We supply robot arms to builders of paint booths and finishing lines, who fit them into their own machines.
They now ask for a six-axis painting robot arm, complete with a floor stand.

1. We need 400 a year. The maker is a machine and fabrication shop. It has no gear-tooth grinder.
2. The arm carries a 5 kg spray gun on an ISO 9409-1-31.5-4-M5 tool flange. Its reach is 1,256 mm from the shoulder axis to the wrist centre.
3. On its stand, the tool flange must get at least 1.9 m above the floor. The stand and its floor fixings must stay within 1.0 x 1.2 m.
4. The arm's foot takes four M16 bolts on a 270 mm square, because some builders have their own stands.
5. Minimum travel is ±150° in swivel, ±170° in forearm roll and ±130° in wrist bend.
6. The three main axes must reach 165°/s, and the three wrist axes 320°/s.
7. Repeatability at the flange is ±0.2 mm.
8. Without its stand, the arm weighs no more than 150 kg. It must lift in one piece on a light hoist.
9. It works in solvent vapour and overspray, in Zone 1 as the IEC 60079 series defines it, with IP66 sealing.
10. The control cabinet stands outside the booth, up to 20 m of cable away. It provides six 200 V servo amplifiers, 24 V DC and clean air at 3 bar.
11. One paint line and two air lines arrive as 10 mm hoses and must get to the gun. These hoses may not bend tighter than 30 mm anywhere in the travel. A fitter must be able to change them without opening any electrical compartment.
12. If the control fails and a main axis overruns, the damage must stay in small parts that a fitter can renew on site.

# The design

## What the stretched arm asks of the shoulder

The worst static case is the arm held level with 5 kg on the flange. I estimate 26 kg for the lower arm, 21 kg for the elbow, 10 kg for the forearm and 3 kg for the wrist. Their centres lie at about 0.30, 0.63, 1.00 and 1.27 m, and the payload at 1.37 m.

9.81 × (26×0.30 + 21×0.63 + 10×1.00 + 3×1.27 + 5×1.37) = about 409 N m

This figure sizes the shoulder drive, and it makes every kilogram far out on the arm expensive. Swivel lifts nothing, but it must accelerate the same masses.

## Where the motors, wires and hoses go

The shoulder axis crosses the swivel axis. Two equal links of 628 mm give the 1,256 mm reach.

| Choice | Taken | Alternative, and why it loses |
|---|---|---|
| Explosion protection | One sealed arm, purged with air | Flameproof motors: each extra kilogram at the wrist motors, 0.98 m out, adds 9.6 N m. The shoulder reducer has 11 N m left |
| Shoulder gearing | 81:1 hollow reducer behind a 33:61 spur stage | 81:1 alone: 4.77 × 81 × 0.8 = 309 N m, short of 409 |
| Bend and twist motors | At the forearm's root, with belts to the wrist | In the wrist: 1.4 kg moved out by 0.28 m adds 3.8 N m, and live wires would cross the bend axis |
| Gun hoses | Outside the arm | Inside: a hose change would open the purged chambers |
| Mounting height | Pedestal, foot 320 mm above the floor | Foot on the 15 mm floor plate: 15 + 480 + 1,256 + 110 = 1,861 mm, short of 1.9 m |

The lower arm hangs on one side of the turret, carried by the reducer's own bearings. This leaves the other side free for a large dome over the motors.

## Six drives against their loads

| Axis | Load | Drive gives, rated | Speed |
|---|---|---|---|
| Swivel | inertia, about 35 kg m² | 350 N m, 1,040 peak | 185°/s |
| Shoulder | 409 N m | 420 N m, 1,050 peak | 185°/s |
| Elbow | 9.81 × (10×0.37 + 3×0.64 + 5×0.74) = 91 N m | 150 N m | 185°/s |
| Roll | about 9 N m, wrist bent square | 17.5 N m | 360°/s |
| Bend | about 9 N m | 11 N m | 410°/s |
| Twist | 3 N m, gun 60 mm off axis | 8.8 N m | 500°/s |

The 1.5 kW shoulder motor gives 4.77 × 61/33 × 81 × 0.8 = 571 N m, so the reducer's 420 N m is the limit. Full speed needs 185/6 × 81 × 61/33 = 4,620 rpm from a 6,000 rpm motor. Lifting the stretched arm at that speed takes 409 × 3.23 / 0.8 = 1,650 W. The motor can do this for a stroke, but not continuously.

I limit the gun's moment about the bend axis to 8 N m. A 5 kg gun may then have its centre 8 / 49 = 0.163 m from that axis, which is 53 mm ahead of the flange. The buyer has yet to confirm that the guns keep to this; if they don't, the bend drive's 11 N m must be checked again, and it may have to grow.

The spur stages have 0.12 mm of backlash at the pitch line. At the shoulder this becomes 0.12 / 45.75 / 81 × 1,256 = 0.04 mm at the wrist centre.

## Gears without a tooth grinder

The spur stages of axes 1 to 3 run at 9 to 12 m/s, so they need accurate flanks. Hardening would distort teeth that the shop can't regrind. These gears are therefore made from steel bought tempered, and hobbed last on a ground bore. The smaller, slower gears of roll and twist are case-hardened after hobbing, and only their bores are ground.

## Keeping vapour out and wires whole

A 4 mm tube takes purge air to the forearm. The air flows back through the hollow joints and leaves at the base. I estimate 65 litres a minute, and five minutes for five air changes. A relief valve opens at 0.25 bar if the exhaust is shut. Nothing electrical crosses the bend and twist axes. Only the encoders' battery is live without purge, and its current limiting is potted in with the cells.

The harness runs through the middle of joints 1 to 4, where wires twist instead of bending. The sleeves of joints 1 and 2 have a 36 mm bore for a bundle of up to 15 mm. Brake cores are AWG20 in the long cable: 0.4 A × 40 m × 0.033 Ω/m loses 0.5 V of the 24 V.

The three gun hoses are clamped on the lower arm, slide through an eye on the elbow and end in unions on the forearm. Tubes of 4, 6 and 4 mm go on through the hollow wrist.

## Stops that bend before the castings break

Swivel has a steel dog under the turret and a blade in the base. Shoulder and elbow have pins with urethane bushes. A stalled swivel drive pushes with 1,040 / 0.115 = 9.0 kN, which puts about 315 MPa into the blade against its 355 MPa yield. In a crash the blade or pin bends and is renewed.

The shoulder's forward stop stands at 102°. At 120° the lower arm, swivelled to the rear, would pass only about 5 mm above the connection box's lid, and an overrun to a stop at 122° could touch it. At 102° the arm's lower edge crosses the lid's rim at 800 − 322 × 0.208 − 90 × 0.978 = 645 mm above the floor. The rim is at 529 mm, which leaves 116 mm, or about 90 mm once a crash has bent the pin by 10 mm. The arm can still stretch out level. But a travel that ends at 100° instead of 120° costs reach close to the floor: about 60 mm with the wrist centre 260 mm up, and about 210 mm with it 100 mm up.

## Pieces and how they are made

In iron with the same walls, the lower arm's castings would weigh about 28 kg more and take the arm past 150 kg. At 400 a year, sand casting suits these hollow shapes. It asks for 1.5° of draft, open mouths for the cores, and local pads where a face is milled.

| Pieces | Material | Process |
|---|---|---|
| Base, turret, lower arm, elbow housing, nose, forearm, wrist body and cap, domes, long covers | A356 | sand cast, then milled |
| Floor plate, pedestal plates, small steel plates, brackets | S235 | laser-cut; brackets bent |
| Pedestal legs and rails | S235 square tube | sawn, welded |
| Stop blade; stop pins | S355 | laser-cut; turned |
| Stop dog | 42CrMo4 | milled |
| Gears of axes 1 to 3 | 42CrMo4, tempered | turned, finish-hobbed |
| Gears of roll and twist | 16MnCr5 | hobbed, case-hardened |
| Cable sleeves, wrist shafts, bearing housings | 42CrMo4 | turned; fits ground |
| Gear cases, roll motor plate, pulleys | 6061-T6 | milled; the last two turned first |
| Tool flange; wrist liner | stainless 303; 420 | turned |
| Connection box lid | stainless 304 | spun |
| Hand cover, tail cover | 5052-H32 | laser-cut |
| Hose clamp and guide | acetal | milled |
| Flat gaskets | FKM | die-cut |
| Encoder board | FR4 | etched, parts placed |

Both hubs of the lower arm are milled in one set-up, so that the shoulder and elbow axes are parallel. Motors, reducers, bearings, belts, seals, mitre gears, glands and unions are bought.

## Building it up and taking it apart

1. Press the cable sleeves into the reducers on the bench.
2. Build both large drives into the turret, lower it onto the base and bolt it from below.
3. Add the lower arm, then the elbow with its drive.
4. Build the wrist into the forearm, tension the belts, add the roll drive and bolt the unit to the elbow.
5. Draw in the harness and close the covers.
6. Anchor the floor plate, bolt on the pedestal, then lower the robot onto two dowels by four hoist rings in the turret.

A connector behind the nose lets the forearm come off as a unit. The domes open onto the main motors, and the stop blade comes out from outside.

## Check against the brief

| Need | Verdict |
|---|---|
| 1. 400 a year, no tooth grinder | No tooth needs grinding, but a first batch must show that hobbing reaches the ISO 1328 grade 6 which axes 1 to 3 need. Machine hours for 400 a year are still to be worked out; not costed |
| 2. 5 kg at 1,256 mm | To be tested: 409 of 420 N m, by estimated masses. A gun centred 50 mm ahead of the flange adds 2.5 N m, and hoses and harness aren't counted |
| 3. 1.9 m; 1.0 x 1.2 m | Met: 2,166 mm; 840 x 1,080 mm |
| 4. Foot | Met: four M16 on a 270 mm square |
| 5. Travel | Met by the joints: ±170°, ±190°, ±145° against ±150°, ±170°, ±130°. The hoses restrict roll, see need 11 |
| 6. Speed | Met by gearing: 185°/s against 165°/s, and 360°/s or more against 320°/s |
| 7. ±0.2 mm | To be tested. Only the shoulder spur stage's 0.04 mm is worked out; the shares of the other gears, the reducers and the belts must be added to it |
| 8. 150 kg | Met by estimate at 128 kg, but 18 kg over the 110 kg I had allotted. It lifts in one piece by four M12 hoist rings, 128 / 4 = 32 kg on each if they share it evenly; a trial lift must show that it hangs level |
| 9. Zone 1, IP66 | To be tested and certified |
| 10. Cabinet supplies | Met for voltages and cable length: six 200 V motors, and 24 V brakes that lose 0.5 V in the 20 m cable; purge flow to be tested |
| 11. Hoses | Route and access met: clamp, eye and unions all lie outside the arm. Bend radius missed: past 160° of roll they bend on an estimated 20 to 24 mm at the forearm tie, and dressing on site won't cure that. Before release the hose bracket must be changed to hold them to at least 30 mm, and tried through the whole roll |
| 12. Overrun | Missed in some poses: forearm or wrist can strike the base, pedestal or floor before a stop acts. Elsewhere the blade is renewable from outside; crash behaviour and access to the pins to be tested |

Two weak spots remain. The shoulder reducer works at 97% of its rating with the arm stretched out. Its load must be worked out again from weighed parts, with hoses and harness; if it passes 420 N m, the outer arm must lose mass or the reducer must be larger. The controller must keep wrist and forearm off the base, pedestal and floor, because the stops don't.

A failed controller can't protect these parts, and moving the two stops further inward won't do it alone. With the lower arm level, the elbow is 800 mm above the floor, and forearm and flange can hang 628 + 110 = 738 mm below it. A gun 150 mm long needs the wrist centre 260 mm up, so the forearm may slope down by no more than asin(540 / 628) = 59°. An elbow stop at 90 − 59 = 31° would ensure that, but the elbow could then never fold to 0°. Stopping the shoulder well short of level instead would cost the full reach at that height.

Before release a stop must be worked out that depends on both joints, and keeps the arm and gun off the stand, base, lid and floor. It may cost some work low down and close to the stand, and may change the pose for hoisting. Neither this stop nor the changed hose bracket is in the model yet.

design.py (build123d, millimetres) builds the pieces and their assembly, and ends with product, the parts list, where each made piece names the folder of its shop programs. Its other words: bodies: what moves as one, the first standing still; joins: how the copies of a body hold; joints: a tree, each at 0 in the pose drawn; flexible: thin and springy; stops: copies that meet at the end of a range; couples: gears, screws, belts and cables; order: each copy with the way it comes from, and how far; show: about six seconds of the product at work; stands: false if it is held, hung or bolted down; mounted: what a wall, door or bench holds; yearly: how many are made in a year; spec: the ratings, loads, sizes and flows of such a product; drives: what moves each axis; tools: tool points with their payload; harnesses: wires and cables with their ends, holds and runs, cut to length. Part 1 of 5:

FILE: design.py
"""Six-axis painting robot, 5 kg at 1,256 mm, on its pedestal. z is up, the forearm points along +y, the lower arm stands on the -x side."""

import math
from bisect import bisect
from dataclasses import dataclass, replace
from functools import cache
from itertools import accumulate

from build123d import *


# ---------------------------------------------------------------- shop standards
EDGE = 0.5  # lead-in chamfer
DRAFT, SPOT_FACE = 1.5, 2
DRILL_POINT = 0.6  # length of a jig drill's point, as a share of its radius
PLAY = 0.04  # off the shaft of a slip fit
SLEEVE_FIT, PIN_FIT = 1 / 750, 1 / 500  # interference of a ground sleeve and of a dowel pin, as shares of the diameter
DIAMOND_LAND, DIAMOND_FLANK = 1 / 5, 35  # a diamond pin's two lands, as a share of its diameter, and the slant of its flanks
RING_FIT = 0.01  # interference of a key or of a bearing's ring
RING_PLAY = 0.02  # of the bearing's other ring, which slides into place
BACKLASH = 0.06  # off each tooth
RUN = 0.1  # between the parts of a bought unit, on diameter
GASKET, GAP = 1, 0.8  # a gasket as cut, and as squeezed
PITCH = {3: 0.5, 4: 0.7, 5: 0.8, 6: 1, 8: 1.25, 10: 1.5, 12: 1.75, 16: 2}
CLEAR = {3: 3.4, 4: 4.5, 5: 5.5, 6: 6.6, 8: 9, 10: 11, 12: 13.5, 16: 18}
COUNTERBORE = {3: 6, 4: 8, 5: 10, 6: 11, 8: 15, 10: 18, 16: 32}
CAP_HEAD = {3: (5.5, 2.5), 4: (7, 3), 5: (8.5, 4), 6: (10, 5), 8: (13, 6), 10: (16, 8), 12: (18, 10), 16: (24, 14)}  # ISO 4762: head, key
FLAT_HEAD = 2.24  # ISO 10642: the head, in diameters
O_GROOVE, O_DEPTH = {1: 1.5, 1.5: 2, 2: 2.5}, 0.8  # an O-ring's groove: width for each cord, depth as a share of it
SEAL_LEAD, SEAL_CONE = {17: 2, 26: 2.5, 35: 3, 42: 3.5, 45: 3.5}, 25  # DIN 3760: a shaft that enters a lip seal starts so much thinner, with a cone of this angle
KEY_RISE = {3: 1.4, 5: 2.3, 6: 2.8}  # DIN 6885: depth of the hub's keyway


def polar(radius, angle):
    return radius * math.cos(math.radians(angle)), radius * math.sin(math.radians(angle))


def circle(diameter, count, start=0):
    """Places on a pitch circle."""
    return tuple(polar(diameter / 2, start + 360 * k / count) for k in range(count))


def corners(width, depth):
    return tuple((i * width / 2, j * depth / 2) for i, j in ((1, 1), (-1, 1), (-1, -1), (1, -1)))


def up(z, x=0, y=0):
    return Plane((x, y, z), (1, 0, 0), (0, 0, 1))


def down(z, x=0, y=0):
    return Plane((x, y, z), (1, 0, 0), (0, 0, -1))


def right(x, y=0, z=0):
    return Plane((x, y, z), (0, 1, 0), (1, 0, 0))


def left(x, y=0, z=0):
    return Plane((x, y, z), (0, 1, 0), (-1, 0, 0))


def front(y, x=0, z=0):
    return Plane((x, y, z), (1, 0, 0), (0, 1, 0))


def rear(y, x=0, z=0):
    return Plane((x, y, z), (1, 0, 0), (0, -1, 0))


def within(frame, plane):
    """A plane that is given in a frame."""
    return Plane(frame.location * plane.location)


def turned_by(plane, angle):
    return Plane(plane.location * Rot(0, 0, angle))


def outward(plane, radius, angle):
    """A plane moved out to a place on a circle, with its x along the radius."""
    return within(turned_by(plane, angle), up(0, radius))


def tight(pin):
    """The hole that a dowel pin is pressed into."""
    return round(pin * (1 - PIN_FIT), 2)


@dataclass(frozen=True)
class Washer:
    """A washer that comes on its screw."""
    name: str = ""
    outside: float = 0
    thick: float = 0


PLAIN = {6: Washer("plain washer", 12, 1.6), 8: Washer("large washer", 28, 3), 16: Washer("plain washer", 30, 3)}  # ISO 7089, ISO 7094
CONICAL = {8: Washer("conical lock washer", 18, 2), 10: Washer("conical lock washer", 23, 2.5)}  # DIN 6796
TOOTHED = {5: Washer("toothed washer", 10, 0.6), 6: Washer("toothed washer", 11, 0.7)}  # DIN 6798


@dataclass(frozen=True, eq=False)
class Bolts:
    """A set of screws. face is the tapped face, with its z toward the heads; grip reaches from there to under the heads or their washers."""
    face: Plane
    spots: tuple
    d: int
    length: float
    grip: float
    washer: Washer = Washer()

    @property
    def thread(self):
        return self.length - self.washer.thick - self.grip + 2 * PITCH[self.d]

    @property
    def drilled(self):
        return self.thread + 2 * PITCH[self.d]

    def on(self, frame):
        return replace(self, face=within(frame, self.face))

    def points(self, z=0):
        return [self.face.from_local_coords((x, y, z)) for x, y in self.spots]

    def places(self, z=0):
        return [self.face.location * Pos(x, y, z) for x, y in self.spots]


@dataclass(frozen=True, eq=False)
class Bore:
    """A stepped bore under a face: (diameter, depth) from the mouth inward."""
    face: Plane
    steps: tuple

    def on(self, frame):
        return replace(self, face=within(frame, self.face))

    def mouths(self):
        """(diameter, depth) of the mouth and of each wide step: these have a lead-in."""
        return [(self.steps[0][0], 0)] + [(b[0], a[1]) for a, b in zip(self.steps, self.steps[1:]) if a[0] - b[0] > 12]


@dataclass(frozen=True, eq=False)
class ORing:
    """An O-ring in a groove under a face: round, or laid along the outline of a tapered slot."""
    face: Plane
    bore: float
    cord: float
    outline: tuple = ()

    @property
    def width(self):
        return O_GROOVE[self.cord]

    @property
    def depth(self):
        return O_DEPTH * self.cord

    def on(self, frame):
        return replace(self, face=within(frame, self.face))

    def line(self, inset=0):
        return slot(*self.outline, inset).outer_wire() if self.outline else Wire.make_circle((self.bore + self.cord) / 2 - inset)


@dataclass(frozen=True, eq=False)
class Dowel:
    """A diamond pin that clocks a joint about its pilot, at the origin. It is pressed in under the face, and slips into what lies on it."""
    face: Plane
    spot: tuple
    d: int
    length: int
    deep: float

    def on(self, frame):
        return replace(self, face=within(frame, self.face))

    def point(self, z=0):
        return self.face.from_local_coords((*self.spot, z))

    @property
    def place(self):
        """Its x points away from the pilot."""
        return self.face.location * Pos(*self.spot) * Rot(0, 0, math.degrees(math.atan2(*self.spot[::-1])))


@dataclass(frozen=True, eq=False)
class Notch:
    """Half of an axis's zero mark: a slot in a face, from the origin along +x to the rim. At zero a gauge key enters both halves."""
    face: Plane
    length: float
    deep: float

    def on(self, frame):
        return replace(self, face=within(frame, self.face))


@dataclass(frozen=True, eq=False)
class Port:
    """A grease way under a face, with an M6 thread for a plug, a nipple or a fitting."""
    face: Plane
    deep: float

    @property
    def plug(self):
        return Bolts(self.face, ((0, 0),), 6, 6, 0)

    def on(self, frame):
        return replace(self, face=within(frame, self.face))


@dataclass(frozen=True, eq=False)
class Stop:
    """A ductile pin that is pressed into a face and wears a urethane bush. It bears a stalled drive; in a crash it bends, and is drawn by its thread and renewed."""
    face: Plane
    pin: tuple  # diameter, length in the seat, length outside
    bush: tuple  # bore, which the pin stretches by 3%; outside, length

    @property
    def blank(self):
        d, seat, free = self.pin
        return Round(((round(d * (1 + PIN_FIT), 2), seat + free),), (), 1)

    @property
    def bore(self):
        return Bore(self.face, (self.pin[:2],))

    @property
    def root(self):
        return self.face.offset(-self.pin[1])

    @property
    def tip(self):
        return within(self.face, down(self.pin[2]))

    @property
    def puller(self):
        return Bolts(up(self.blank.length), ((0, 0),), 6, 8, 0)


@dataclass(frozen=True)
class Round:
    """A turned piece that starts at z = 0: (diameter, z of its end) of each step, outside and inside."""
    outside: tuple
    inside: tuple = ()
    edge: float = EDGE
    lead: tuple = ()  # the cone that opens a seal's lip: outside step, its lower (-1) or upper (1) end, how much thinner it starts

    @property
    def length(self):
        return self.outside[-1][1]

    def contour(self, bore=False):
        """Corners (radius, z) from z = 0 upward, with every proud edge chamfered."""
        steps, way = (self.inside, -1) if bore else (self.outside, 1)
        points, start = [], 0
        for k, (d, end) in enumerate(steps):
            for z, side in ((start, -1), (end, 1)):
                ledge = way * (d - steps[k + side][0]) / 2 if 0 <= k + side < len(steps) else self.edge
                cut = run = min(self.edge, ledge)
                if not bore and self.lead[:2] == (k, side):
                    cut = self.lead[2] / 2
                    run = cut / math.tan(math.radians(SEAL_CONE))
                points += [(d / 2, z - side * run), (d / 2 - way * cut, z)][::side] if cut > 0 else [(d / 2, z)]
            start = end
        return [p for p, q in zip(points, [(-1, -1), *points]) if math.dist(p, q) > 1e-6]


@dataclass(frozen=True)
class Motor:
    """An AC servo motor with brake and absolute encoder. Its face is z = 0, its shaft points to -z, its sockets to +y."""
    watts: int
    side: float
    ends: tuple  # of stator, brake and encoder
    pilot: float
    holes: tuple  # pitch circle, count, screw, screw's length
    flange: float
    shaft: float
    reach: float  # of the shaft
    neck: float  # from the face to the shaft's shoulder
    key: int
    end_screw: int
    washer: tuple  # diameter, thickness
    plug: str
    grams: tuple  # stator, rotor, brake, encoder

    @property
    def hub(self):
        """Length of a pinion or pulley: it stands past the shaft, so that the end screw clamps it."""
        return self.reach - self.neck + HUB_PROUD

    @property
    def bolts(self):
        return Bolts(up(0), circle(*self.holes[:2], 45), *self.holes[2:], self.flange)

    @property
    def end_bolt(self):
        return Bolts(down(-self.reach), ((0, 0),), self.end_screw, 2 * self.end_screw + 2 + 2 * (self.end_screw == 6), HUB_PROUD + self.washer[1])

    @property
    def sockets(self):
        """Mouths of the power and the encoder socket."""
        return [Vector(0, self.side / 2 + SOCKET_HIGH, z) for z in (self.ends[0] - 14, self.ends[2] - 12)]


@dataclass(frozen=True)
class Stage:
    """A spur stage from a pinion to the centre gear on a hollow reducer's input shaft."""
    module: float
    pinion: int
    gear: int
    width: float
    hub: float  # of the centre gear, under its teeth
    spigot: float  # the input shaft's end
    hollow: float
    holes: tuple  # pitch circle, screw, screw's length, grip

    @property
    def distance(self):
        return self.module * (self.pinion + self.gear) / 2

    @property
    def bolts(self):
        return Bolts(up(GEAR_PILOT), circle(self.holes[0], 4, 45), *self.holes[1:])

    @property
    def blank(self):
        hub = ((self.spigot + 6, self.hub),) if self.hub else ()
        return Round((*hub, (self.module * (self.gear + 2), self.hub + self.width)), ((self.spigot, GEAR_PILOT), (self.hollow, self.hub + self.width)), 0.3)


@dataclass(frozen=True)
class Cycloid:
    """A hollow cycloidal reducer with its own bearings. z = 0 is the housing's face, +z leads into the housing, the motor stands at +x."""
    size: int
    flange: tuple  # diameter, thickness
    body: tuple  # diameter, length in the housing
    output: tuple  # diameter, how far its face stands out
    case_holes: tuple  # pitch circle, screw, screw's length
    output_holes: tuple  # pitch circle, screw, screw's length, grip
    shaft: float
    sleeve: float
    joint_seal: tuple  # outside, width
    sleeve_seal: tuple
    case_ring: float  # bore of the O-ring round the case's screws
    stage: Stage
    motor: Motor
    grams: tuple  # case, output, input
    bevel: float = 0  # under the motor's end of the gear case, where the housing's wall closes in

    @property
    def case_bolts(self):
        return Bolts(down(0), circle(self.case_holes[0], 12, 15), *self.case_holes[1:], self.flange[1])

    @property
    def output_bolts(self):
        return Bolts(down(-self.output[1]), circle(self.output_holes[0], 8, 22.5), *self.output_holes[1:], CONICAL[self.output_holes[1]])

    @property
    def case_dowel(self):
        return Dowel(down(0), (-self.case_holes[0] / 2, 0), 5, 16, 8)

    @property
    def output_dowel(self):
        return Dowel(up(-self.output[1]), (self.output_holes[0] / 2, 0), 8, 16, 8)

    @property
    def washer_seat(self):
        return 2 * self.output_holes[1] + 4

    @property
    def o_ring(self):
        return ORing(down(0), self.case_ring, 1.5)

    def bond_screw(self, spot):
        """Earths the driven link, on a boss beside the output flange's screws."""
        return bond_screw(self.hub_back.offset(SPOT_FACE), spot)

    @property
    def hub_back(self):
        """The driven link's wall behind the output flange, as cast."""
        return self.output_bolts.face.offset(self.output_bolts.grip + SPOT_FACE)

    @property
    def housing_bore(self):
        return Bore(down(0), ((self.body[0], JOINT_WALL + 1),))

    @property
    def hub_bore(self):
        """In the driven link: seal seat, room for the case's screws, pilot of the output flange, cable way."""
        deep = self.output[1] - SEAM
        return Bore(up(-SEAM), (self.joint_seal, (self.joint_seal[0] - 10, deep - PILOT), (self.output[0], deep), (self.sleeve, deep + self.output_holes[3] + 3)))

    @property
    def gear_z(self):
        return self.body[1] + 2

    @property
    def lid_z(self):
        """Top of the gear case round the axis."""
        return self.gear_z + self.stage.blank.length + 2 + self.sleeve_seal[1] + 5

    @property
    def motor_face(self):
        return up(self.gear_z + self.stage.hub + self.motor.reach - HUB_PROUD, self.stage.distance)

    @property
    def bevel_face(self):
        return Plane((self.stage.distance + self.motor.side / 2 + 1 - self.bevel, 0, self.body[1] - PILOT), (0, 1, 0), (1, 0, -1))

    @property
    def lid_bolts(self):
        return Bolts(up(self.body[1]), circle(self.body[0] - 10, 6)[1:], 5, 30, 22)

    def grease_inlet(self, barrel):
        """From outside the housing, through its wall, to the riser."""
        return Port(rear(-barrel, 0, GREASE_WAY), barrel + self.grease_riser.face.origin.Y + 3)

    @property
    def grease_riser(self):
        """From here a tube leads to the gear case. Grease flows on through the gears and the reducer, and leaves by the driven link."""
        return Port(up(JOINT_WALL, 0, -self.body[0] / 2 - 20), JOINT_WALL - GREASE_WAY + 3)

    @property
    def grease_feed(self):
        return Port(up(self.lid_z, 0, -self.sleeve_seal[0] / 2 - 9), self.sleeve_seal[1] + 6)

    def grease_outlet(self, hub, angle):
        """From the room of the case's screws to the outside of the driven link."""
        level = (SEAM + self.joint_seal[1] + self.output[1] - PILOT) / 2
        return Port(within(outward(up(-level), hub, angle), right(0)), hub - self.joint_seal[0] / 2 + 6)

    @property
    def gear_bore(self):
        start = self.body[1] - PILOT
        room = self.gear_z + self.stage.blank.length + 2 - start
        return Bore(down(start), ((self.body[0], PILOT), (self.stage.module * (self.stage.gear + 2) + 5, room), (self.sleeve_seal[0], room + self.sleeve_seal[1]), (self.sleeve + 3, self.lid_z - start)))

    @property
    def pinion_bore(self):
        return Bore(self.motor_face, ((self.motor.pilot, 4), (round(self.stage.module * (self.stage.pinion + 2)) + 3, self.motor.reach + self.motor.end_screw + 4)))

    @property
    def tube(self):
        return cable_sleeve(self.sleeve, self.stage.hollow, self.output[1] + self.lid_z + 2, SLEEVE_WALL)


def bond_screw(face, spot):
    """Clamps a link's earth wire to bare metal."""
    return Bolts(face, (spot,), 5, 8, 0, TOOTHED[5])


def dowel_among(bolts, angle):
    """A small dowel on the pitch circle of a set of screws."""
    return Dowel(bolts.face, polar(math.hypot(*bolts.spots[0]), angle), 3, 8, 4)


def cover_ring(outline, inset, bore):
    """In the rim of a long cover, inside its screws. The rim seats metal to metal, and bows 0.02 between screws, against the cord's 0.4 of squeeze."""
    length, radii = outline
    return ORing(down(0), bore, 2, (length, tuple(radius - inset for radius in radii)))


def zero_notch(face, radius, angle):
    """In the lug on a hub of this radius."""
    return Notch(outward(face, radius + 2, angle), ZERO_LUG[1] + 4, ZERO_DEEP)


def cable_sleeve(outside, seat, length, wall):
    """A tube through a hollow reducer; its seat is pressed into the output flange, with the collar in a recess. Its far end enters a lip seal."""
    steps = ((seat + 6, COLLAR), (round(seat * (1 + SLEEVE_FIT), 2), SLEEVE_SEAT), (outside, length))
    return Round(steps, ((outside - 2 * wall, length),), lead=(2, 1, SEAL_LEAD[outside]))


def pinion_blank(stage, motor):
    return Round(((stage.module * (stage.pinion + 2), stage.width + 2), (min(2 * motor.shaft, 32), motor.hub)), ((motor.shaft, motor.hub),), 0.3)


def slot_spots(length, radii, inset, along, ends):
    """Screws round a tapered slot that runs from the origin along +x: at these shares of its sides, and at these angles on its ends."""
    sides = [(length * t, way * (radii[0] + (radii[1] - radii[0]) * t - inset)) for way in (1, -1) for t in along[::way]]
    return (*sides, *(polar(radii[0] - inset, 180 + a) for a in ends), *((length + x, y) for x, y in (polar(radii[1] - inset, a) for a in ends)))


def rim_spots(rim, inset, count):
    """Screws at even steps round a dome's rim."""
    half, low, high, n = rim
    fine = []
    for k in range(721):
        c, s = polar(1, k / 2)
        y = ((high - inset) if s > 0 else (low + inset)) * abs(s) ** (2 / n)
        fine.append(((half - inset - abs(y) * math.tan(math.radians(DRAFT))) * math.copysign(abs(c) ** (2 / n), c), y))
    run = [0, *accumulate(math.dist(a, b) for a, b in zip(fine, fine[1:]))]
    return tuple(tuple(round(v, 1) for v in min(zip(run, fine), key=lambda r: abs(r[0] - run[-1] * (k + 0.5) / count))[1]) for k in range(count))


# ---------------------------------------------------------------- axes
STAND = 320  # the mounting face above the floor
SHOULDER_HIGH, LOWER_ARM, FOREARM, WRIST = 480, 628, 628, 110
BASE_AT = up(STAND)
SHOULDER_AT = up(STAND + SHOULDER_HIGH)
ELBOW_AT = up(STAND + SHOULDER_HIGH + LOWER_ARM)
WRIST_AT = within(ELBOW_AT, up(0, 0, FOREARM))
SEAM = 2  # between two links
SWIVEL_Z, SHOULDER_X, ELBOW_X = -272, -168, -145  # the reducers' faces, from the shoulder and from the elbow
SWIVEL_DRIVE = Plane((0, 0, SWIVEL_Z), (0, -1, 0), (0, 0, 1))
SHOULDER_DRIVE = right(SHOULDER_X)
ELBOW_DRIVE = Plane((ELBOW_X, 0, 0), (0, -1, 0), (1, 0, 0))

# ---------------------------------------------------------------- motors and reducers, to catalogue sizes
HUB_PROUD, SOCKET_HIGH, MOTOR_PILOT = 0.5, 10, 2.5
PILOT, GEAR_PILOT, JOINT_WALL, COLLAR, SLEEVE_SEAT, SLEEVE_WALL = 3, 2, 24, 2, 10, 3
GREASE_WAY, GREASE_TUBE, GREASE_POCKET = 10, 6, 20
CASE_ROOM = 2.5  # between a gear case's bevel and the cast wall
STRAIGHT_MOUTH, ELBOW_MOUTH = (0, 0, 16), (0, -16, 8)  # of the grease tubes' fittings
ZERO_KEY, ZERO_LUG, ZERO_DEEP = 5, (20, 6, 14), 6  # the gauge key's width; a lug's diameter, rise and length; its notch
EDGE_BUSH = (SLEEVE_WALL, 14, 4)  # wall, length and lip of the liners in the links' cable ways
ENCODER_PLUG = "JST PH 7"
# The two plugs of a connector block are of different series, so that neither mates with the other's socket.
POWER_PLUGS = ("Mini-Fit 2x9", "Micro-Fit 2x9")  # motors 1 to 3, motors 4 to 6
WRIST_PLUGS = ("Micro-Fit 2x7", "CLIK-Mate 2x7")  # motors, encoders
SOCKETS = {"Mini-Fit 2x3": (14.2, 10, 9), "Micro-Fit 2x3": (10.3, 7.3, 6), ENCODER_PLUG: (16.2, 4.9, 4.5),
           POWER_PLUGS[0]: (39.4, 10, 9), POWER_PLUGS[1]: (28.3, 7.3, 6), WRIST_PLUGS[0]: (22.3, 7.3, 6), WRIST_PLUGS[1]: (12.9, 7.4, 4)}
MOTOR_1500 = Motor(1500, 90, (92, 129, 154), 80, (100, 4, 6, 20), 8, 19, 40, 4, 6, 6, (28, 2), "Mini-Fit 2x3", (2600, 1150, 800, 150))
MOTOR_1000 = replace(MOTOR_1500, watts=1000, ends=(68, 105, 130), grams=(1850, 800, 800, 150))
MOTOR_400 = Motor(400, 60, (62, 101, 126), 50, (70, 4, 5, 16), 6, 14, 30, 4, 5, 5, (20, 2), "Mini-Fit 2x3", (800, 330, 550, 120))
MOTOR_100 = Motor(100, 40, (48, 85, 109), 30, (46, 2, 4, 12), 6, 8, 25, 5.5, 3, 3, (12, 1.5), "Micro-Fit 2x3", (290, 90, 250, 70))
CYCLOID_RATIO = 81
# The spur stages of axes 1 to 3 run at up to 12 m/s and need ISO 1328 grade 6. With no tooth grinder, they are finish-hobbed last in 42CrMo4 that comes
# tempered to 30 HRC, and are never quenched; their flanks carry 390 MPa at rated and 670 MPa at peak torque, and bear 750 without end
LARGE = Cycloid(170, (175, 18), (140, 45), (120, 32), (158, 8, 30), (92, 10, 30, 15), 58, 42, (200, 15), (55, 7), 170, Stage(1.5, 33, 61, 14, 12, 72, 46, (60, 4, 16, 10)), MOTOR_1000, (3900, 5600, 900), bevel=16)
SMALL = Cycloid(140, (145, 16), (116, 38), (96, 28), (131, 6, 30), (76, 8, 25, 12), 48, 35, (170, 13), (47, 7), 140, Stage(1.25, 31, 57, 12, 11, 62, 38, (50, 4, 16, 10)), MOTOR_400, (2400, 3100, 500))
ROLL_STAGE = Stage(1, 25, 66, 10, 9, 46, 29, (38, 3, 12, 7))
TWIST_STAGE = Stage(1, 25, 41, 10, 0, 34, 19, (27.5, 3, 10, 5))
ROLL_RATIO, BEND_RATIO, TWIST_RATIO = 30, 50, 30
WAVE_25 = ((110, 20), (90, 20), 38)  # strain wave units: flange and body (diameter, length), input shaft
WAVE_17 = ((80, 14), (60, 18), 25)
ROLL_INPUT, TWIST_INPUT = (-8, 28), (-17, 7)  # ends of their hollow input shafts
FLEX_CUP = (42, 0.8, -10, 11)  # of the bend unit: bore, wall, ends
BEND_PILOT = 44  # its mouth, and the bore in the cheek: the oval wave generator, 42.8 over its lobes, goes in through both
WAVE_25_FLANGE = Bolts(up(-WAVE_25[0][1]), circle(101, 12, 15), 4, 30, WAVE_25[0][1])  # z = 0 lies between flange and body
WAVE_25_BODY = Bolts(up(WAVE_25[1][1]), circle(77, 8, 22.5), 5, 20, 12)
WAVE_17_FLANGE = Bolts(up(-WAVE_17[0][1]), circle(72, 8, 22.5), 3, 20, WAVE_17[0][1])
WAVE_17_BODY = Bolts(up(WAVE_17[1][1]), circle(51, 8, 22.5), 3, 20, 13.5)
WAVE_25_FLANGE_DOWEL, WAVE_25_BODY_DOWEL = dowel_among(WAVE_25_FLANGE, 0), replace(dowel_among(WAVE_25_BODY, 0), face=down(WAVE_25[1][1]))
WAVE_17_FLANGE_DOWEL, WAVE_17_BODY_DOWEL = dowel_among(WAVE_17_FLANGE, 90), replace(dowel_among(WAVE_17_BODY, 0), face=down(WAVE_17[1][1]))

# ---------------------------------------------------------------- floor plate and pedestal
FLOOR_PLATE, FLOOR_Y = (840, 1080, 15), -95
ANCHORS = Bolts(up(0, 0, FLOOR_Y), corners(750, 980), 16, FLOOR_PLATE[2], FLOOR_PLATE[2])
ANCHOR_LENGTH, ANCHOR_PROUD = 145, 30  # 100 are set in the concrete, 85 of them above the cone
SOLE, SOLE_WINDOW = (530, 12), 320
SOLE_BOLTS = Bolts(up(FLOOR_PLATE[2]), (*corners(490, 280), *corners(280, 490)), 12, 25, SOLE[1])
TABLE = (450, 19.5)  # from 20 plate
TABLE_WINDOW = 210  # the bottom cover and the swivel's screws are reached through it
TUBE, LEG_SPAN = (50, 3, 6), 386  # square tube: side, wall, corner
RAIL_TUBE = (38, 3, 5)
LEG_Z = FLOOR_PLATE[2] + SOLE[1]
LEG = STAND - TABLE[1] - LEG_Z
RAIL = LEG_SPAN - TUBE[0]
RAIL_Z = (LEG_Z + 50, STAND - TABLE[1] - 45)
VENT = 5

# ---------------------------------------------------------------- base
FOOT, FOOT_CORNER, FOOT_HIGH, BASE_PARTING = 324, 24, 27, 20
FOOT_BOLTS = Bolts(up(0), corners(270, 270), 16, 45, 25, PLAIN[16])
FOOT_DOWELS, FOOT_DOWEL = ((148, 0), (-148, 0)), (12, 30)
EARTH_SCREW, EARTH_SPOT = Bolts(up(FOOT_BOLTS.grip), ((148, -100),), 6, 12, 0, TOOTHED[6]), 18
BASE_PLAN = ((66, 152), (152, 66), (152, -66), (106, -112), (106, -156), (135, -178), (135, -327))
BASE_TOP, BASE_CORNER, BASE_EDGE, BASE_WALL, BASE_FLOOR = 186, 24, 16, 8, 28
BASE_RING, BASE_BULGE = 138, (118, 136)  # the bulge on each side: width, height
BASE_DRIVE = within(up(SHOULDER_HIGH), SWIVEL_DRIVE)
BASE_HUB = LARGE.hub_bore.on(BASE_DRIVE)
STOP_TRACK, STOP_GROOVE = 115, (20, 12)  # the turret's dog runs in this groove, which drains through the recess of the stop blade
BLADE_FOOT, BLADE_TONGUE, BLADE_THICK = (84, 32), (22, 12, 62.5), 15  # foot; the tongue's root, tip and height over the bolts
BLADE_SEAT = rear(STOP_TRACK + BLADE_THICK / 2, 0, 142)  # the blade's outer face
BLADE_BOLTS = Bolts(within(BLADE_SEAT, down(BLADE_THICK)), ((-26, 0), (26, 0)), 12, 35, BLADE_THICK)
RECESS, RECESS_CORNER, RECESS_BACK = (BLADE_FOOT[0] + 2, 100), 10, 35
RECESS_AT = within(BLADE_BOLTS.face, up(0, 0, (BLADE_FOOT[1] + 2 - RECESS[1]) / 2))
BASE_DRAIN = Port(within(BLADE_BOLTS.face, up(0, 28, -43)), 20)
SWIVEL_ZERO = 150  # where the swivel's zero mark lies
BASE_NOTCH = Notch(outward(up(BASE_HUB.face.origin.Z), STOP_TRACK + 8, SWIVEL_ZERO), 20, 4)
RELIEF_SEAT, RELIEF_THREAD, RELIEF_SPOT, RELIEF_WALL = front(148, 0, 75), (20, 1.5, 12), 32, 15
BASE_BOND, BOND_SPOT = LARGE.bond_screw((68, 0)).on(BASE_DRIVE), 20
BOTTOM_BORE = Bore(down(0), ((202, 10), (160, BASE_FLOOR + 1)))
BOTTOM_BOLTS = Bolts(down(10), circle(180, 8, 22.5), 5, 12, 3 + GAP)
BOTTOM_COVER = (200, 3)
LID_SEAT, LID_PAD = up(192, 0, -243), 136
LID_BORE = Bore(LID_SEAT, ((100, 20),))
LID_SHEET, LID_BEND = 1.5, 8
LID_FORM = ((0, 0), (72, 0), (84, 6), (94, 7), (102, 14), (111, 15))  # inside of the dish: radius, height. The lower arm swings over its rim
LID_BOLTS = Bolts(LID_SEAT, circle(118, 6, 30), 5, 10, LID_SHEET + GAP)
ENTRY_SEAT, ENTRY_PLATE, ENTRY_WINDOW, ENTRY_WALL = rear(-321, 0, 102), (212, 132, 4), (176, 96), 16
ENTRY_BOLTS = Bolts(ENTRY_SEAT, (*corners(190, 110), *corners(64, 114), (97, 0), (-97, 0)), 5, 12, ENTRY_PLATE[2] + GAP)
SIDE_SEAT, SIDE_PLATE, SIDE_WINDOW = right(129, -240, 88), (40, 112, 5), (20, 64)
SIDE_BOLTS = Bolts(SIDE_SEAT, ((0, 44), (0, -44)), 5, 16, SIDE_PLATE[2] + GAP)
PLATE_CORNER, WINDOW_CORNER, PAD_RIM = 16, 9, 14
BASE_TIE, TIE_BAR, TIE_TONGUE, TRUNK = (0, -105, 78), 12, 14, 15  # the harness, TRUNK across, is tied to T-headed tongues on cast bars
TIE_SEAT, TIE_WAIST = 6, 10  # room for a tie's strap, along the harness; a bracket's tongue between its notches
ENTRY_FACE = ENTRY_SEAT.offset(GAP + ENTRY_PLATE[2])
GLANDS, GLAND_THREAD, SUPPLY_CABLE = ((32, 12), (-32, 12)), (32, 1.5, 10), 20
UNIONS, UNION_THREAD, UNION_OUT = ((72, 24), (-72, 24)), (20, 1, 16), 22
PURGE_HOSES, PURGE_BORE, PURGE_TUBE = (10, 12), 8, 4  # supply and exhaust, which differ so that they can't be swapped; the exhaust's bore; the tube inside
GLAND_NUT, UNION_NUT = (36, 5), (24, 5)  # across flats, thickness

# ---------------------------------------------------------------- inside the connection box
SHEET, SHEET_BEND = 3, 3
SHELF = (164, 125, 24)  # width, depth, flange
SHELF_AT = up(62, 0, -321 - GAP)
BOARD, BOARD_AT, BOARD_LIFT = (90, 80, 1.6), (-34, 78), 5
BOARD_BOLTS = Bolts(up(SHEET, *BOARD_AT), corners(80, 70), 3, 10, BOARD_LIFT + BOARD[2])
CABLE_SOCKET, ENCODER_SOCKETS, BATTERY_SOCKETS = (-3, -18), tuple((11 * (k - 2.5), 23) for k in range(6)), ((22, -22), (32, -22))
COUPLER, COUPLER_AT, COUPLER_ROWS = (46, 24, 66), (46, 108), (40, 56)
COUPLER_BOLTS = Bolts(up(SHEET, *COUPLER_AT), ((28, 0), (-28, 0)), 3, 6, 3)
BATTERY, BATTERY_HOLDER, BATTERY_AT = (60, 33, 18), (64, 37, 16), (48, 52)
BATTERY_BOLTS = Bolts(up(SHEET, *BATTERY_AT), ((0, 24.5), (0, -24.5)), 3, 6, 3)
TIE_POST, TIE_HIGH, TIE_ARM, TIE_OFFSET, TIE_FOOT = (-56, -32), 88, (8, 10), 8, 24  # the bracket that holds the harness on a joint's axis
TIE_BOLTS = Bolts(up(0), ((-50.5, -6), (-38.5, -6)), 4, 10, SHEET)

# ---------------------------------------------------------------- turret and shoulder dome, from the shoulder
TURRET_SLOPE = 41
TURRET_SEAT = Plane(Pos(34, 0, -26) * Rot(0, TURRET_SLOPE, 0))
TURRET_RIM = (224, -164, 164, 3.2)  # half length, both widths, fullness
RIM_WIDE, RIM_DEEP, DOME_FLANGE, DOME_WALL = 20, 22, 8, 5
# Sections: a chord from (x, z) to (x, z), how far they reach to both sides of it, fullness.
TURRET_ROWS = ((-116, -256, 118, -256, -116, 116, 2), (-144, -232, 150, -238, -146, 146, 2.5), (-150, -170, 168, -218, -160, 160, 3.1), (-150, -40, 179, -203, -164, 164, 3.6))
TURRET_ROOM = ((-108, -248, 110, -248, -108, 108, 2), (-137, -226, 143, -233, -139, 139, 2.5), (-144, -168, 160, -215, -153, 153, 3.1), (-144, -40, 169, -202, -157, 157, 3.6))
NECK, NECK_HIGH, SHOULDER_HUB, BARREL_LONG = 126, 36, 112, 50
SHOULDER_DOME = ((4, -207, 208, -148, 148, 3.2), (32, -180, 196, -146, 146, 3.2), (70, -130, 166, -142, 142, 3.2), (108, -82, 134, -132, 132, 3.2), (136, -42, 104, -114, 114, 3.1), (151, -8, 76, -82, 82, 2.8), (156, 26, 42, -18, 18, 2.3))  # height, ends, widths, fullness
SHOULDER_DOME_BOLTS = Bolts(TURRET_SEAT, rim_spots(TURRET_RIM, 8, 14), 5, 16, DOME_FLANGE - 1.5 + GAP)
SWIVEL_RANGE, SWIVEL_STOP = 170, 171.5
DOG_AT = turned_by(down(SWIVEL_Z), 90)  # the steel dog that meets the stop blade is let into the neck's underside, at the rear
DOG_RADIUS, DOG_ARC, DOG_WIDE, DOG_DEEP, DOG_PLAY = 109, 15, 24, 13, 0.1  # its pocket: a curved slot, so many degrees each way
DOG_HIGH, DOG_ROOT = 12.5, 2  # its tooth
DOG_SIDES = (left(STOP_TRACK - 8.5), *(within(turned_by(Plane.XY, way * (180 - SWIVEL_STOP)), side(0)).offset(-BLADE_TONGUE[1] / 2) for way, side in ((1, front), (-1, rear))))
DOG_BOLTS = Bolts(up(-DOG_DEEP), (polar(DOG_RADIUS, DOG_ARC), polar(DOG_RADIUS, -DOG_ARC)), 8, 20, 5)
LIFT_BOSS, LIFT_Y, LIFT_Z, LIFT_SPOTS = 32, 166, -55, ((-90, 0), (0, 0))  # for four M12 swivel hoist rings, round the centre of mass
LIFT_HOLES = [Bolts(side(way * LIFT_Y, 0, LIFT_Z), LIFT_SPOTS, 12, 20, 0) for way, side in ((1, front), (-1, rear))]
LIFT_PLUG = (18, 2, 10)  # closes each thread once the robot stands: head's diameter and height, length
SHOULDER_RANGE, ELBOW_RANGE, OVERRUN = (-65, 100), (-45, 205), 2  # the stops lie so much further on
SHOULDER_STOPS, ELBOW_STOPS = ((low - OVERRUN, high + OVERRUN) for low, high in (SHOULDER_RANGE, ELBOW_RANGE))
SHOULDER_TRACK = 131
LUG, LUG_X = (45, 24), -142  # the arm's stop pin meets these
ARM_ZEROS = (200, 0)  # where the zero marks of shoulder and elbow lie, in the frames of their drives
TURRET_NOTCHES = (Notch(outward(down(SWIVEL_Z), NECK - 2, -SWIVEL_ZERO), 8, 4), zero_notch(down(0), SHOULDER_HUB, -ARM_ZEROS[0]).on(SHOULDER_DRIVE))
TURRET_INLETS = (LARGE.grease_inlet(NECK).on(SWIVEL_DRIVE), LARGE.grease_inlet(SHOULDER_HUB).on(SHOULDER_DRIVE))
RIM_BOND = RIM_WIDE + BOND_SPOT / 2 + 1
TURRET_BOND = bond_screw(TURRET_SEAT.offset(-SPOT_FACE), (0, TURRET_RIM[1] + RIM_BOND))

# ---------------------------------------------------------------- lower arm, from the shoulder
ARM_PARTING = Plane((-212, 0, 0), (0, 0, 1), (-1, 0, 0))
# Sections: height, half depth, inner and outer face from the parting, fullness.
ARM_ROWS = ((-96, 14, -14, 62, 4), (-84, 48, -18, 78, 5), (-50, 84, -20, 85, 6), (0, 98, -20, 87, 7), (120, 102, -20, 86, 7), (230, 98, -20, 79, 7), (340, 88, -20, 71, 7),
            (430, 83, -22, 63, 7), (520, 87, -44, 51, 7), (628, 90, -52, 47, 7), (675, 78, -52, 46, 6), (706, 46, -48, 42, 5), (718, 14, -42, 34, 4))
ARM_WALL, ELBOW_HUB, HUB_BACK = 7, 100, 26
ARM_LEAN = 4
ARM_SEAT = Plane(ARM_PARTING.location * Pos(0, 0, 98) * Rot(0, ARM_LEAN, 0))  # of the side cover
ARM_COVER, ARM_COVER_HIGH, ARM_RIM = (632, (76, 66)), 11, 16
ARM_COVER_BOLTS = Bolts(ARM_SEAT, slot_spots(*ARM_COVER, 7, (0.02, 0.21, 0.4, 0.6, 0.79, 0.98), (-32, 32)), 5, 16, 6)
ARM_RING = cover_ring(ARM_COVER, 12.5, 515)
ARM_WINDOW = 32  # the wall under the cover is closed, but for a slot so long at each hub
ARM_DRIVES = ((LARGE, SHOULDER_DRIVE, SHOULDER_HUB), (SMALL, within(up(LOWER_ARM), ELBOW_DRIVE), ELBOW_HUB))
BOSS_SEAT, BOSS_SPOTS, BOSS = right(-186, 0, 292), corners(68, 228), 30
ACCESSORY_SCREWS = Bolts(BOSS_SEAT, BOSS_SPOTS, 8, 16, 0, PLAIN[8])
HAND_SEAT, HAND_COVER = right(-190, 0, 285), (116, 4)  # the round cover between the accessory screws
HAND_HOLE = Bore(HAND_SEAT, ((88, 11),))
HAND_BOLTS = Bolts(HAND_SEAT, circle(102, 6), 4, 12, HAND_COVER[1] + GAP)
SHOULDER_STOP = Stop(right(-184, 0, SHOULDER_TRACK), (22, 43, 33), (21.4, 30, 20))
ELBOW_TRACK, STOP_BOSS, STOP_SPOT, STOP_BLOCK = 120, 44, 32, 54
ELBOW_STOP = Stop(right(-152, 0, LOWER_ARM - ELBOW_TRACK), (14, 26, 22), (13.6, 24, 20))
ARM_STOPS = (SHOULDER_STOP, ELBOW_STOP)
ARM_NOTCHES = [zero_notch(up(-SEAM), radius, angle).on(at) for (_, at, radius), angle in zip(ARM_DRIVES, ARM_ZEROS)]
ARM_OUTLETS = [drive.grease_outlet(radius + 0.5, angle).on(at) for (drive, at, radius), angle in zip(ARM_DRIVES, (-45, -135))]
ARM_BOND = SMALL.bond_screw((0, -62)).on(ARM_DRIVES[1][1])
ARM_TIES, ARM_TRUNK = ((-246, 0, 205), (-234, 0, 375)), 12  # both are reached by the hand hole
CLAMP_SEAT, CLAMP_PAD = rear(-90, -243, 408), (58, 34)
SPARE_SEAT, SPARE_PAD = rear(-103, -247, 181), (70, 34)  # a second pad on the arm's back, closed by two accessory screws
SPARE_SCREWS = replace(ACCESSORY_SCREWS, face=SPARE_SEAT, spots=((-19, 0), (19, 0)))
ARM_PADS = ((CLAMP_SEAT, CLAMP_PAD), (SPARE_SEAT, SPARE_PAD))
CLAMP_PLATE, CLAMP_DROP, CLAMP_LEAN = (56, 104, 6), 58, 25
CLAMP_PLATE_BOLTS = Bolts(CLAMP_SEAT, ((-14, 0), (14, 0)), 6, 16, CLAMP_PLATE[2])
CLAMP, HOSE, HOSE_BUNDLE = (56, 48, 28.5), 10, 21
CLAMP_FACE = Plane(Pos(0, -CLAMP_DROP, CLAMP_PLATE[2]) * Rot(0, 0, CLAMP_LEAN))
CLAMP_AT = within(CLAMP_SEAT, CLAMP_FACE)
CLAMP_BOLTS = Bolts(CLAMP_AT, ((-19, 0), (19, 0)), 6, 65, 2 * CLAMP[2], PLAIN[6])

# ---------------------------------------------------------------- elbow housing, dome and nose, from the elbow
ELBOW_SEAT = Plane((33, -9, 0), (1, 1, 0), (1, -1, 0))
ELBOW_RIM = (158, -114, 128, 2.3)
NOSE_Y, NOSE_TIP, NOSE_RADII, NOSE_BAND = 152, 226, (104, 72), 12
ELBOW_ROWS = ((-104, NOSE_Y, 104, NOSE_Y, -104, 104, 2), (-115, 108, 122, 136, -111, 122, 2.15), (-121, 30, 129, 125, -114, 129, 2.3), (-114, -56, 130, 121, -114, 128, 2.3))
ELBOW_ROOM = ((-90, 130, 72, 130, -92, 96, 2), (-108, 100, 96, 127, -104, 115, 2.15), (-115, 30, 110, 121, -108, 123, 2.3), (-108, -54, 114, 114, -108, 122, 2.3))
ELBOW_BARREL = 66
ELBOW_LUG = ((90, 0), (130, 0), (130, 16), (90, 36))  # radius, z of the rib on the barrel's front, whose ends meet the stop pin
ELBOW_NOTCH = zero_notch(down(0), ELBOW_HUB, -ARM_ZEROS[1]).on(ELBOW_DRIVE)
ELBOW_INLET = SMALL.grease_inlet(ELBOW_HUB).on(ELBOW_DRIVE)
ELBOW_BOND = bond_screw(ELBOW_SEAT.offset(-SPOT_FACE), (0, ELBOW_RIM[2] - RIM_BOND))
ELBOW_TIE = turned_by(up(SMALL.lid_z), -90)
ELBOW_DOME = ((4, -142, 142, -98, 112, 2.3), (30, -136, 113, -94, 107, 2.3), (60, -119, 72, -83, 94, 2.3), (85, -95, 30, -63, 72, 2.2), (98, -70, -4, -38, 44, 2.1), (103, -44, -32, -7, 8, 2))
ELBOW_DOME_BOLTS = Bolts(ELBOW_SEAT, rim_spots(ELBOW_RIM, 8, 10), 5, 16, DOME_FLANGE - 1.5 + GAP)
GUIDE_SEAT, GUIDE_PAD, GUIDE_PLATE = up(142, 0, 66), (96, 30), (110, 50, 3)
GUIDE, GUIDE_FOOT, GUIDE_HIGH = (62, 40, 20), (92, 10), 42  # ring: outside, inside, width
GUIDE_BOLTS = Bolts(GUIDE_SEAT, ((-38, 0), (38, 0)), 6, 25, GUIDE_PLATE[2] + GUIDE_FOOT[1], PLAIN[6])
PAD_SCREWS = Bolts(down(-120, 0, GUIDE_SEAT.origin.Y), GUIDE_BOLTS.spots, 6, 12, 0, PLAIN[6])  # close a like pad on the underside
ELBOW_PADS = (GUIDE_BOLTS, PAD_SCREWS)
NOSE_BOLTS, NOSE_POCKET = Bolts(front(NOSE_Y), corners(94, 146), 8, 35, 21, CONICAL[8]), 26
NOSE_DOWEL = Dowel(front(NOSE_Y), (0, -90), 5, 16, 8)
NOSE_NOTCH = Notch(outward(front(NOSE_TIP), NOSE_RADII[1] - 3, -90), 10, 4)
ROLL_DRIVE = Plane((0, 210, 0), (0, 0, 1), (0, -1, 0))  # the roll drive's sizes are in this frame
ROLL_SEAL, ROLL_SLEEVE_SEAL = (125, 7), (37, 7)
ROLL_GEAR_Z, ROLL_PLATE_Z = 33, 55
ROLL_PLATE = Round(((150 - 3 * PLAY, 11),), (ROLL_SLEEVE_SEAL, (29, 11)))
ROLL_MOTOR_FACE = up(ROLL_PLATE.length, ROLL_STAGE.distance)
ROLL_PLATE_BOLTS = Bolts(up(0), circle(135, 4, 45), 5, 20, ROLL_PLATE.length)
ROLL_MOTOR_BORE = Bore(ROLL_MOTOR_FACE, ((MOTOR_100.pilot, ROLL_PLATE.length),))
WRIST_COUPLER, WRIST_COUPLER_ROWS, WRIST_COUPLER_AIR = (26, 18, 54), (22, 35), 47  # where the wrist's harness and purge tube part from the arm's
WRIST_COUPLER_BOLTS = Bolts(turned_by(up(ROLL_PLATE.length, -16, -42), 90), ((18, 0), (-18, 0)), 3, 8, 3)
ROLL_SLEEVE = cable_sleeve(26, ROLL_STAGE.hollow, 88, 2.5)
ROLL_BUSH = (ROLL_SLEEVE.inside[0][0], 1, 8, 2)  # keeps the harness off the sleeve's coned end: hole, wall, length, lip
NOSE_FRONT_BORE = Bore(front(NOSE_TIP), (ROLL_SEAL, (114, 32), (WAVE_25[1][0], 36), (56, 48)))
NOSE_REAR_BORE = Bore(rear(NOSE_Y), ((150, PILOT), (122, 26)))
NOSE_RING = ORing(rear(NOSE_Y), 155, 2)
ELBOW_FRONT_BORE = Bore(front(NOSE_Y), ((150, 26),))

# ---------------------------------------------------------------- forearm, from the elbow
FORK_ROOT, FORK_RADII = 305, (64, 54)
FORK = (FOREARM - FORK_ROOT, FORK_RADII)
FORK_SIDE, FORK_FLOOR, FORK_GAP, FORK_PAD, FORK_RIM, FORK_WALL = 82, 63, 57, 55, 12, 6
FORK_NECK, CROTCH, SCOOP_LEAN, SCOOP_Y, CHEEK_PAD = 62, 420, 50, 528, 74
CHAMBER, CHAMBER_WINDOW = 51, 380  # half width of the motors' chamber, and where its windows end
FORK_SEATS = (right(FORK_SIDE, FORK_ROOT), left(-FORK_SIDE, FORK_ROOT))
FORK_COVER_HIGH, FORK_COVER_RIM, COVER_WALL = 17, 14, 4
FORK_SCREWS = ((0.05, 0.5, 0.95), (-30, 30))
FORK_COVER_BOLTS = Bolts(up(0), slot_spots(*FORK, 5.5, *FORK_SCREWS), 4, 16, 8)
FORK_RING = cover_ring(FORK, 10, 300)
SCALLOP, SCALLOPS = 12, slot_spots(*FORK, 3.5, *FORK_SCREWS)  # the screws' seats open to the cover's edge
FORK_REAR_BORE = Bore(rear(NOSE_TIP + SEAM), ((WAVE_25[0][0], 2), (28, 24)))
ROLL_RING = ORing(FORK_REAR_BORE.face.offset(-FORK_REAR_BORE.steps[0][1]), 107, 1)
FORK_TAPER = math.degrees(math.asin((FORK_RADII[0] - FORK_RADII[1]) / FORK[0]))
BRIDGE_SEAT = Plane(Pos(0, FORK_ROOT) * Rot(-FORK_TAPER, 0, 0) * Pos(0, 100, FORK_RADII[0]))
BRIDGE_BOLTS = Bolts(BRIDGE_SEAT, ((70, 0), (-70, 0)), 6, 14, SHEET, PLAIN[6])
BRIDGE_BOSS = (14, 17)  # radius and depth of the swelling in each belt room that keeps these holes blind
BRIDGE, BULKHEAD = (160, 22, 5), (76, 30, 20)  # the hose bracket's foot; its flange's width, height and place
BULKHEAD_FACE = rear(BULKHEAD[2] - SHEET, 0, 19.5)
HOSE_TONGUE, TONGUE_ROOT, TONGUE_LEAN = (24, 96, 6), 16, 20  # it rises to the rear and takes the hoses' pull: width, length, corner
TONGUE_BEND = Axis((0, -TONGUE_ROOT, SHEET + SHEET_BEND), (-1, 0, 0))
TONGUE_AT = Plane(Pos(TONGUE_BEND.position) * Rot(-TONGUE_LEAN, 0, 0) * Pos(0, 0, -SHEET - SHEET_BEND))
HOSE_TIE, HOSE_NOTCH = 82, (8, 9)  # a wide tie lies in two notches, so far along the tongue
GUN_UNIONS, GUN_THREAD, GUN_NUT, GUN_HOLE = ((-25, 0), (0, 0), (25, 0)), (14, 1, 14), (17, 4), 14.5
WHIPS = (4, 6, 4)  # paint, atomising air and trigger air go on in these tubes, which pass the hollow wrist together
FORK_TIE, FORK_BAR, FORK_TRUNK = (0, 276, 0), 8, 10
FORK_BOND = bond_screw(left(-FORK_FLOOR), (392, -28))
ROLL_LUG = (16, 12)  # on the neck, up to the nose's rim
ROLL_NOTCH = Notch(outward(FORK_REAR_BORE.face, NOSE_RADII[1] - 3, 90), 8, 4)
NOZZLE, NOZZLE_PORT = Bolts(right(FORK_FLOOR), ((405, -28),), 5, 5, 0), (-18, 0, 7)  # where the purge tube ends
PULLEY_TEETH, BELT_SPAN, BELT_SLANT, BELT = 18, 280, 5, (9, 1.7)  # HTD 650-5M-9
PULLEY = Round(((15.5, 7), (33, 9), (27.5, MOTOR_100.hub)), ((MOTOR_100.shaft, MOTOR_100.hub),), 0.3)
PULLEY_GROOVE, PULLEY_WASHER = (2.2, 1.6, 6, 0.48), (33, 1.5)  # HTD 5M: depth, bottom radius, flank angle, tip radius

BELT_SEATS = [Plane(side.location * Rot(0, 0, 180 - BELT_SLANT)) for side in (right(FORK_FLOOR, FOREARM), left(-FORK_FLOOR, FOREARM))]  # twist, bend; the motor lies at +x
MOTOR_PLATE, MOTOR_PLATE_REACH, TENSION = (46, 4), (-66, 28), 5
TENSION_HOOK = (21.5, 4)  # place and diameter of the hole by which a spring balance draws the belt tight
WRIST_MOTOR_FACE = Plane((0, 0, 0), (0, 1, 0), (0, 0, -1))  # under its plate, sockets to the rear
MOTOR_PLATE_BOLTS = Bolts(up(0, BELT_SPAN), ((-41, 7), (-41, -7), (-57, 0)), 4, 10, MOTOR_PLATE[1])  # between the belt's strands
SUPPORT_BEARING, SUPPORT_SEAL, SUPPORT_X, WELL = (45, 58, 7), (45, 52, 4), 66.5, 245  # the right cheek is thicker round the bearing and its seal
FORK_WELL = (WELL, (FORK_RADII[0], FORK_RADII[0] - WELL * math.sin(math.radians(FORK_TAPER))))
BELT_ROOMS = (((FORK, SUPPORT_X), (FORK_WELL, FORK_FLOOR)), ((FORK, FORK_FLOOR),))  # right, left: outline and floor of each step
CHEEK_BORES = (Bore(right(SUPPORT_X, FOREARM), ((SUPPORT_BEARING[1] - RING_FIT, SUPPORT_BEARING[2]), (SUPPORT_SEAL[1], 13))), Bore(left(-FORK_FLOOR, FOREARM), ((BEND_PILOT, 9),)))

# ---------------------------------------------------------------- wrist, from its centre
WRIST_SIDE, CUP, CUP_END = 53, 46, -10
WRIST_CHEEK = (14, -34, 25)  # inner face, tail, half height
HEAD, HEAD_X, HEAD_CORNER, HEAD_Y = (100, 94), 3, 14, (38, 57, 94)  # the block that holds axis 6: back, joint and front
WRIST_SEAL = (80, 7)
BEND_DRIVE, TWIST_DRIVE = left(WAVE_17[1][1] - FORK_PAD), front(79)  # what follows lies inside the wrist
CUP_BORE = Bore(left(-WRIST_SIDE), ((WAVE_17[0][0], 30),))
MITRE_TEETH, MITRE_MODULE, MITRE_FACE, MITRE_BACK, MITRE_HUB = 22, 1, 4.5, 17, 15.5
MITRE_PIN, MITRE_PIN_Z = (2, 14), 14.5
CROSS_SHAFT_AT, PINION_SHAFT_AT = right(TWIST_STAGE.distance), front(0, TWIST_STAGE.distance)  # both start where their axes meet
BEND_SHAFT_AT = left(-TWIST_STAGE.distance)
SHAFT_START, HUB_Z, END_PLAY = 8, 35.5, 0.1  # a hub is clamped to the shaft's shoulder, clear of the bearing
SHAFT_BEARING = (12, 24, 6)
SHAFT_BEARING_Z = (MITRE_BACK, HUB_Z - END_PLAY - SHAFT_BEARING[2])
WRIST_SHAFT = Round(((8 - 0.02, MITRE_BACK - SHAFT_START), (SHAFT_BEARING[0] + RING_FIT, HUB_Z - SHAFT_START), (8 - 0.02, HUB_Z - SHAFT_START + MOTOR_100.hub - HUB_PROUD)), (), 0.3)
SHAFT_KEY, SHAFT_KEY_Z = (3, 8, 1.8), 40.5  # width, length, depth; as on the 100 W motors' shafts, so that the same hubs fit
SHAFT_SPACER = Round(((15, SHAFT_BEARING_Z[1] - MITRE_BACK - SHAFT_BEARING[2]),), ((12.1, SHAFT_BEARING_Z[1] - MITRE_BACK - SHAFT_BEARING[2]),), 0.2)  # as long as the shoulder between the outer rings
CARTRIDGE = Round(((30 - PLAY, HUB_Z - MITRE_BACK),), ((SHAFT_BEARING[1] + RING_PLAY, 6), (21, SHAFT_BEARING_Z[1] - MITRE_BACK), (SHAFT_BEARING[1] + RING_PLAY, 18.5)), 0.3)
BEND_HOUSING = Round(((BEND_PILOT - PLAY, 13), (60, HUB_Z - MITRE_BACK)), CARTRIDGE.inside, 0.3)
TRUNNION_AT = CROSS_SHAFT_AT.offset(MITRE_BACK)
TRUNNION_FLOAT = 0.5  # the bend reducer alone locates the wrist; the trunnion slides in its bearing
TRUNNION_PILOT, TRUNNION_COLLAR = 40, 48.5  # the pilot passes the support seal without touching its lip
TRUNNION = Round(((TRUNNION_PILOT - RING_PLAY, PILOT + 0.2), (SUPPORT_BEARING[0] - RING_PLAY, SUPPORT_X + TRUNNION_FLOAT - TRUNNION_AT.origin.X), (TRUNNION_COLLAR, HUB_Z - MITRE_BACK)),
                 CARTRIDGE.inside, 0.3, (1, -1, SEAL_LEAD[SUPPORT_SEAL[0]]))
TRUNNION_BOLTS = Bolts(up(0), circle(32, 3, 60), 3, 20, 15)
TRUNNION_DOWEL = dowel_among(TRUNNION_BOLTS, 120)
BEND_DOWEL = replace(WAVE_17_BODY_DOWEL, face=WAVE_17_BODY_DOWEL.face.offset(FORK_PAD - FORK_FLOOR), length=16)  # from the bearing housing, through the cheek, into the reducer
HOUSING_DOWEL = replace(BEND_DOWEL, face=down(BEND_HOUSING.outside[0][1]))
TRUNNION_BORE = Bore(right(WRIST_SIDE), ((TRUNNION_PILOT, PILOT), (26, 33.5)))
TRUNNION_RING, BEND_RING = ORing(TRUNNION_AT, 37, 1), ORing(WAVE_17_BODY.face, 56, 1)
CAP_RING = ORing(front(HEAD_Y[1]), 83, 1, (TWIST_STAGE.distance, (40.5, 17.3)))
MITRE_SHIM = (22, 30, 0.3)  # DIN 988; one at each end of the cartridge, chosen to set the mesh
CIRCLIP, CIRCLIP_GROOVE = (25.4, 31.4, 1.2), 1.3  # DIN 472 for a 30 bore
CIRCLIP_AT = PINION_SHAFT_AT.offset(HUB_Z + MITRE_SHIM[2])
CARTRIDGE_BORE = Bore(front(HEAD_Y[1], TWIST_STAGE.distance), ((MITRE_SHIM[1], HEAD_Y[1] - MITRE_BACK + MITRE_SHIM[2]), (25, HEAD_Y[1] - 4)))
CARTRIDGE_SCREW = Bolts(up(WRIST_CHEEK[2], TWIST_STAGE.distance, 26), ((0, 0),), 5, 10, 0)
TAIL_SEAT, TAIL_COVER = rear(WRIST_CHEEK[1] + SPOT_FACE, 35), (30, 38, 3)
TAIL_BOLTS = Bolts(TAIL_SEAT, ((0, 13), (0, -13)), 3, 8, TAIL_COVER[2])
TAIL_HOLE = (14, 24)  # the mitre gears are seen and greased through it
CUP_PORT = Port(up(CUP, -41.5), 7)
CUP_NOTCH = Notch(outward(CUP_BORE.face, CUP - 1, -90), 6, 4)
CHEEK_NOTCH = Notch(up(FORK_RADII[1] + 1, -FORK_GAP - 1, FOREARM), 6, FORK_RADII[1] - CUP + 4)
LINER_SEAL = (17, 23, 3)
TWIST_GEAR_BORE = Bore(front(HEAD_Y[1]), ((46, 14), (LINER_SEAL[1], 17), (LINER_SEAL[0] + 2, 36)))  # the last step runs on along the cup's back, 3 past the liner's end
TWIST_GEAR_AT = rear(55)
CAP_BORE = Bore(front(HEAD_Y[2]), ((WAVE_17[0][0], 29), (46, HEAD_Y[2] - HEAD_Y[1])))
CAP_RELIEF = Bore(rear(HEAD_Y[1], TWIST_STAGE.distance), ((15, 4.5),))
CAP_BOLTS = Bolts(front(HEAD_Y[1], HEAD_X), corners(80, 74), 4, 35, 28)
CAP_DOWELS, CAP_DOWEL = ((46, 22), (-22, -40)), (4, 10)  # a round pin locates the cap, and a diamond pin clocks it
CAP_DIAMOND = Dowel(within(front(HEAD_Y[1]), up(0, *CAP_DOWELS[0])), tuple(b - a for a, b in zip(*CAP_DOWELS)), *CAP_DOWEL, CAP_DOWEL[1] / 2 + 1)
TOOL_FLANGE = Round(((64, 9), (40 - 0.02, 15)), ((WAVE_17[1][0], GEAR_PILOT), (13, 9), (20, 15)), 0.4)  # ISO 9409-1-31.5-4-M5
TOOL_FLANGE_AT = front(WRIST - TOOL_FLANGE.length)
TOOL_FLANGE_BOLTS = replace(WAVE_17_BODY, face=up(GEAR_PILOT), length=10, grip=3.5)
TOOL_FLANGE_DOWEL = replace(WAVE_17_BODY_DOWEL, face=down(GEAR_PILOT))
TOOL_NOTCH = Notch(outward(up(TOOL_FLANGE.outside[0][1]), TOOL_FLANGE.outside[0][0] / 2 - 1, -90), 6, 5)
CAP_NOTCH = Notch(outward(CAP_BORE.face, HEAD[1] / 2 - 2.5, -90), 7, ZERO_DEEP)
TOOL_HOLES, TOOL_PIN = Bolts(up(TOOL_FLANGE.length), circle(31.5, 4, 45), 5, 7, 0), (5, 6, (0, -15.75))
LINER = cable_sleeve(LINER_SEAL[0], TWIST_STAGE.hollow, 73, 2)


# ================================================================ features
def revolved(points, at=Plane.XY, mode=Mode.ADD):
    """Revolves an outline of (radius, z) about the z of a plane."""
    outline = Face(Wire.make_polygon([at.from_local_coords((r, 0, z)) for r, z in points]))
    revolve(outline, Axis(at.origin, at.z_dir), mode=mode)


def disc(diameter, z0, z1, at=Plane.XY, bore=0, mode=Mode.ADD):
    revolved([(bore / 2, z0), (diameter / 2, z0), (diameter / 2, z1), (bore / 2, z1)], at, mode)


def boss(face, diameter, depth, mode=Mode.ADD):
    """A round boss with draft, from its face down into the wall."""
    revolved([(0, 0), (diameter / 2, 0), (diameter / 2 + depth * math.tan(math.radians(2 * DRAFT)), -depth), (0, -depth)], face, mode)


def turned(piece):
    revolved(piece.contour() + (piece.contour(bore=True)[::-1] if piece.inside else [(0, piece.length), (0, 0)]))
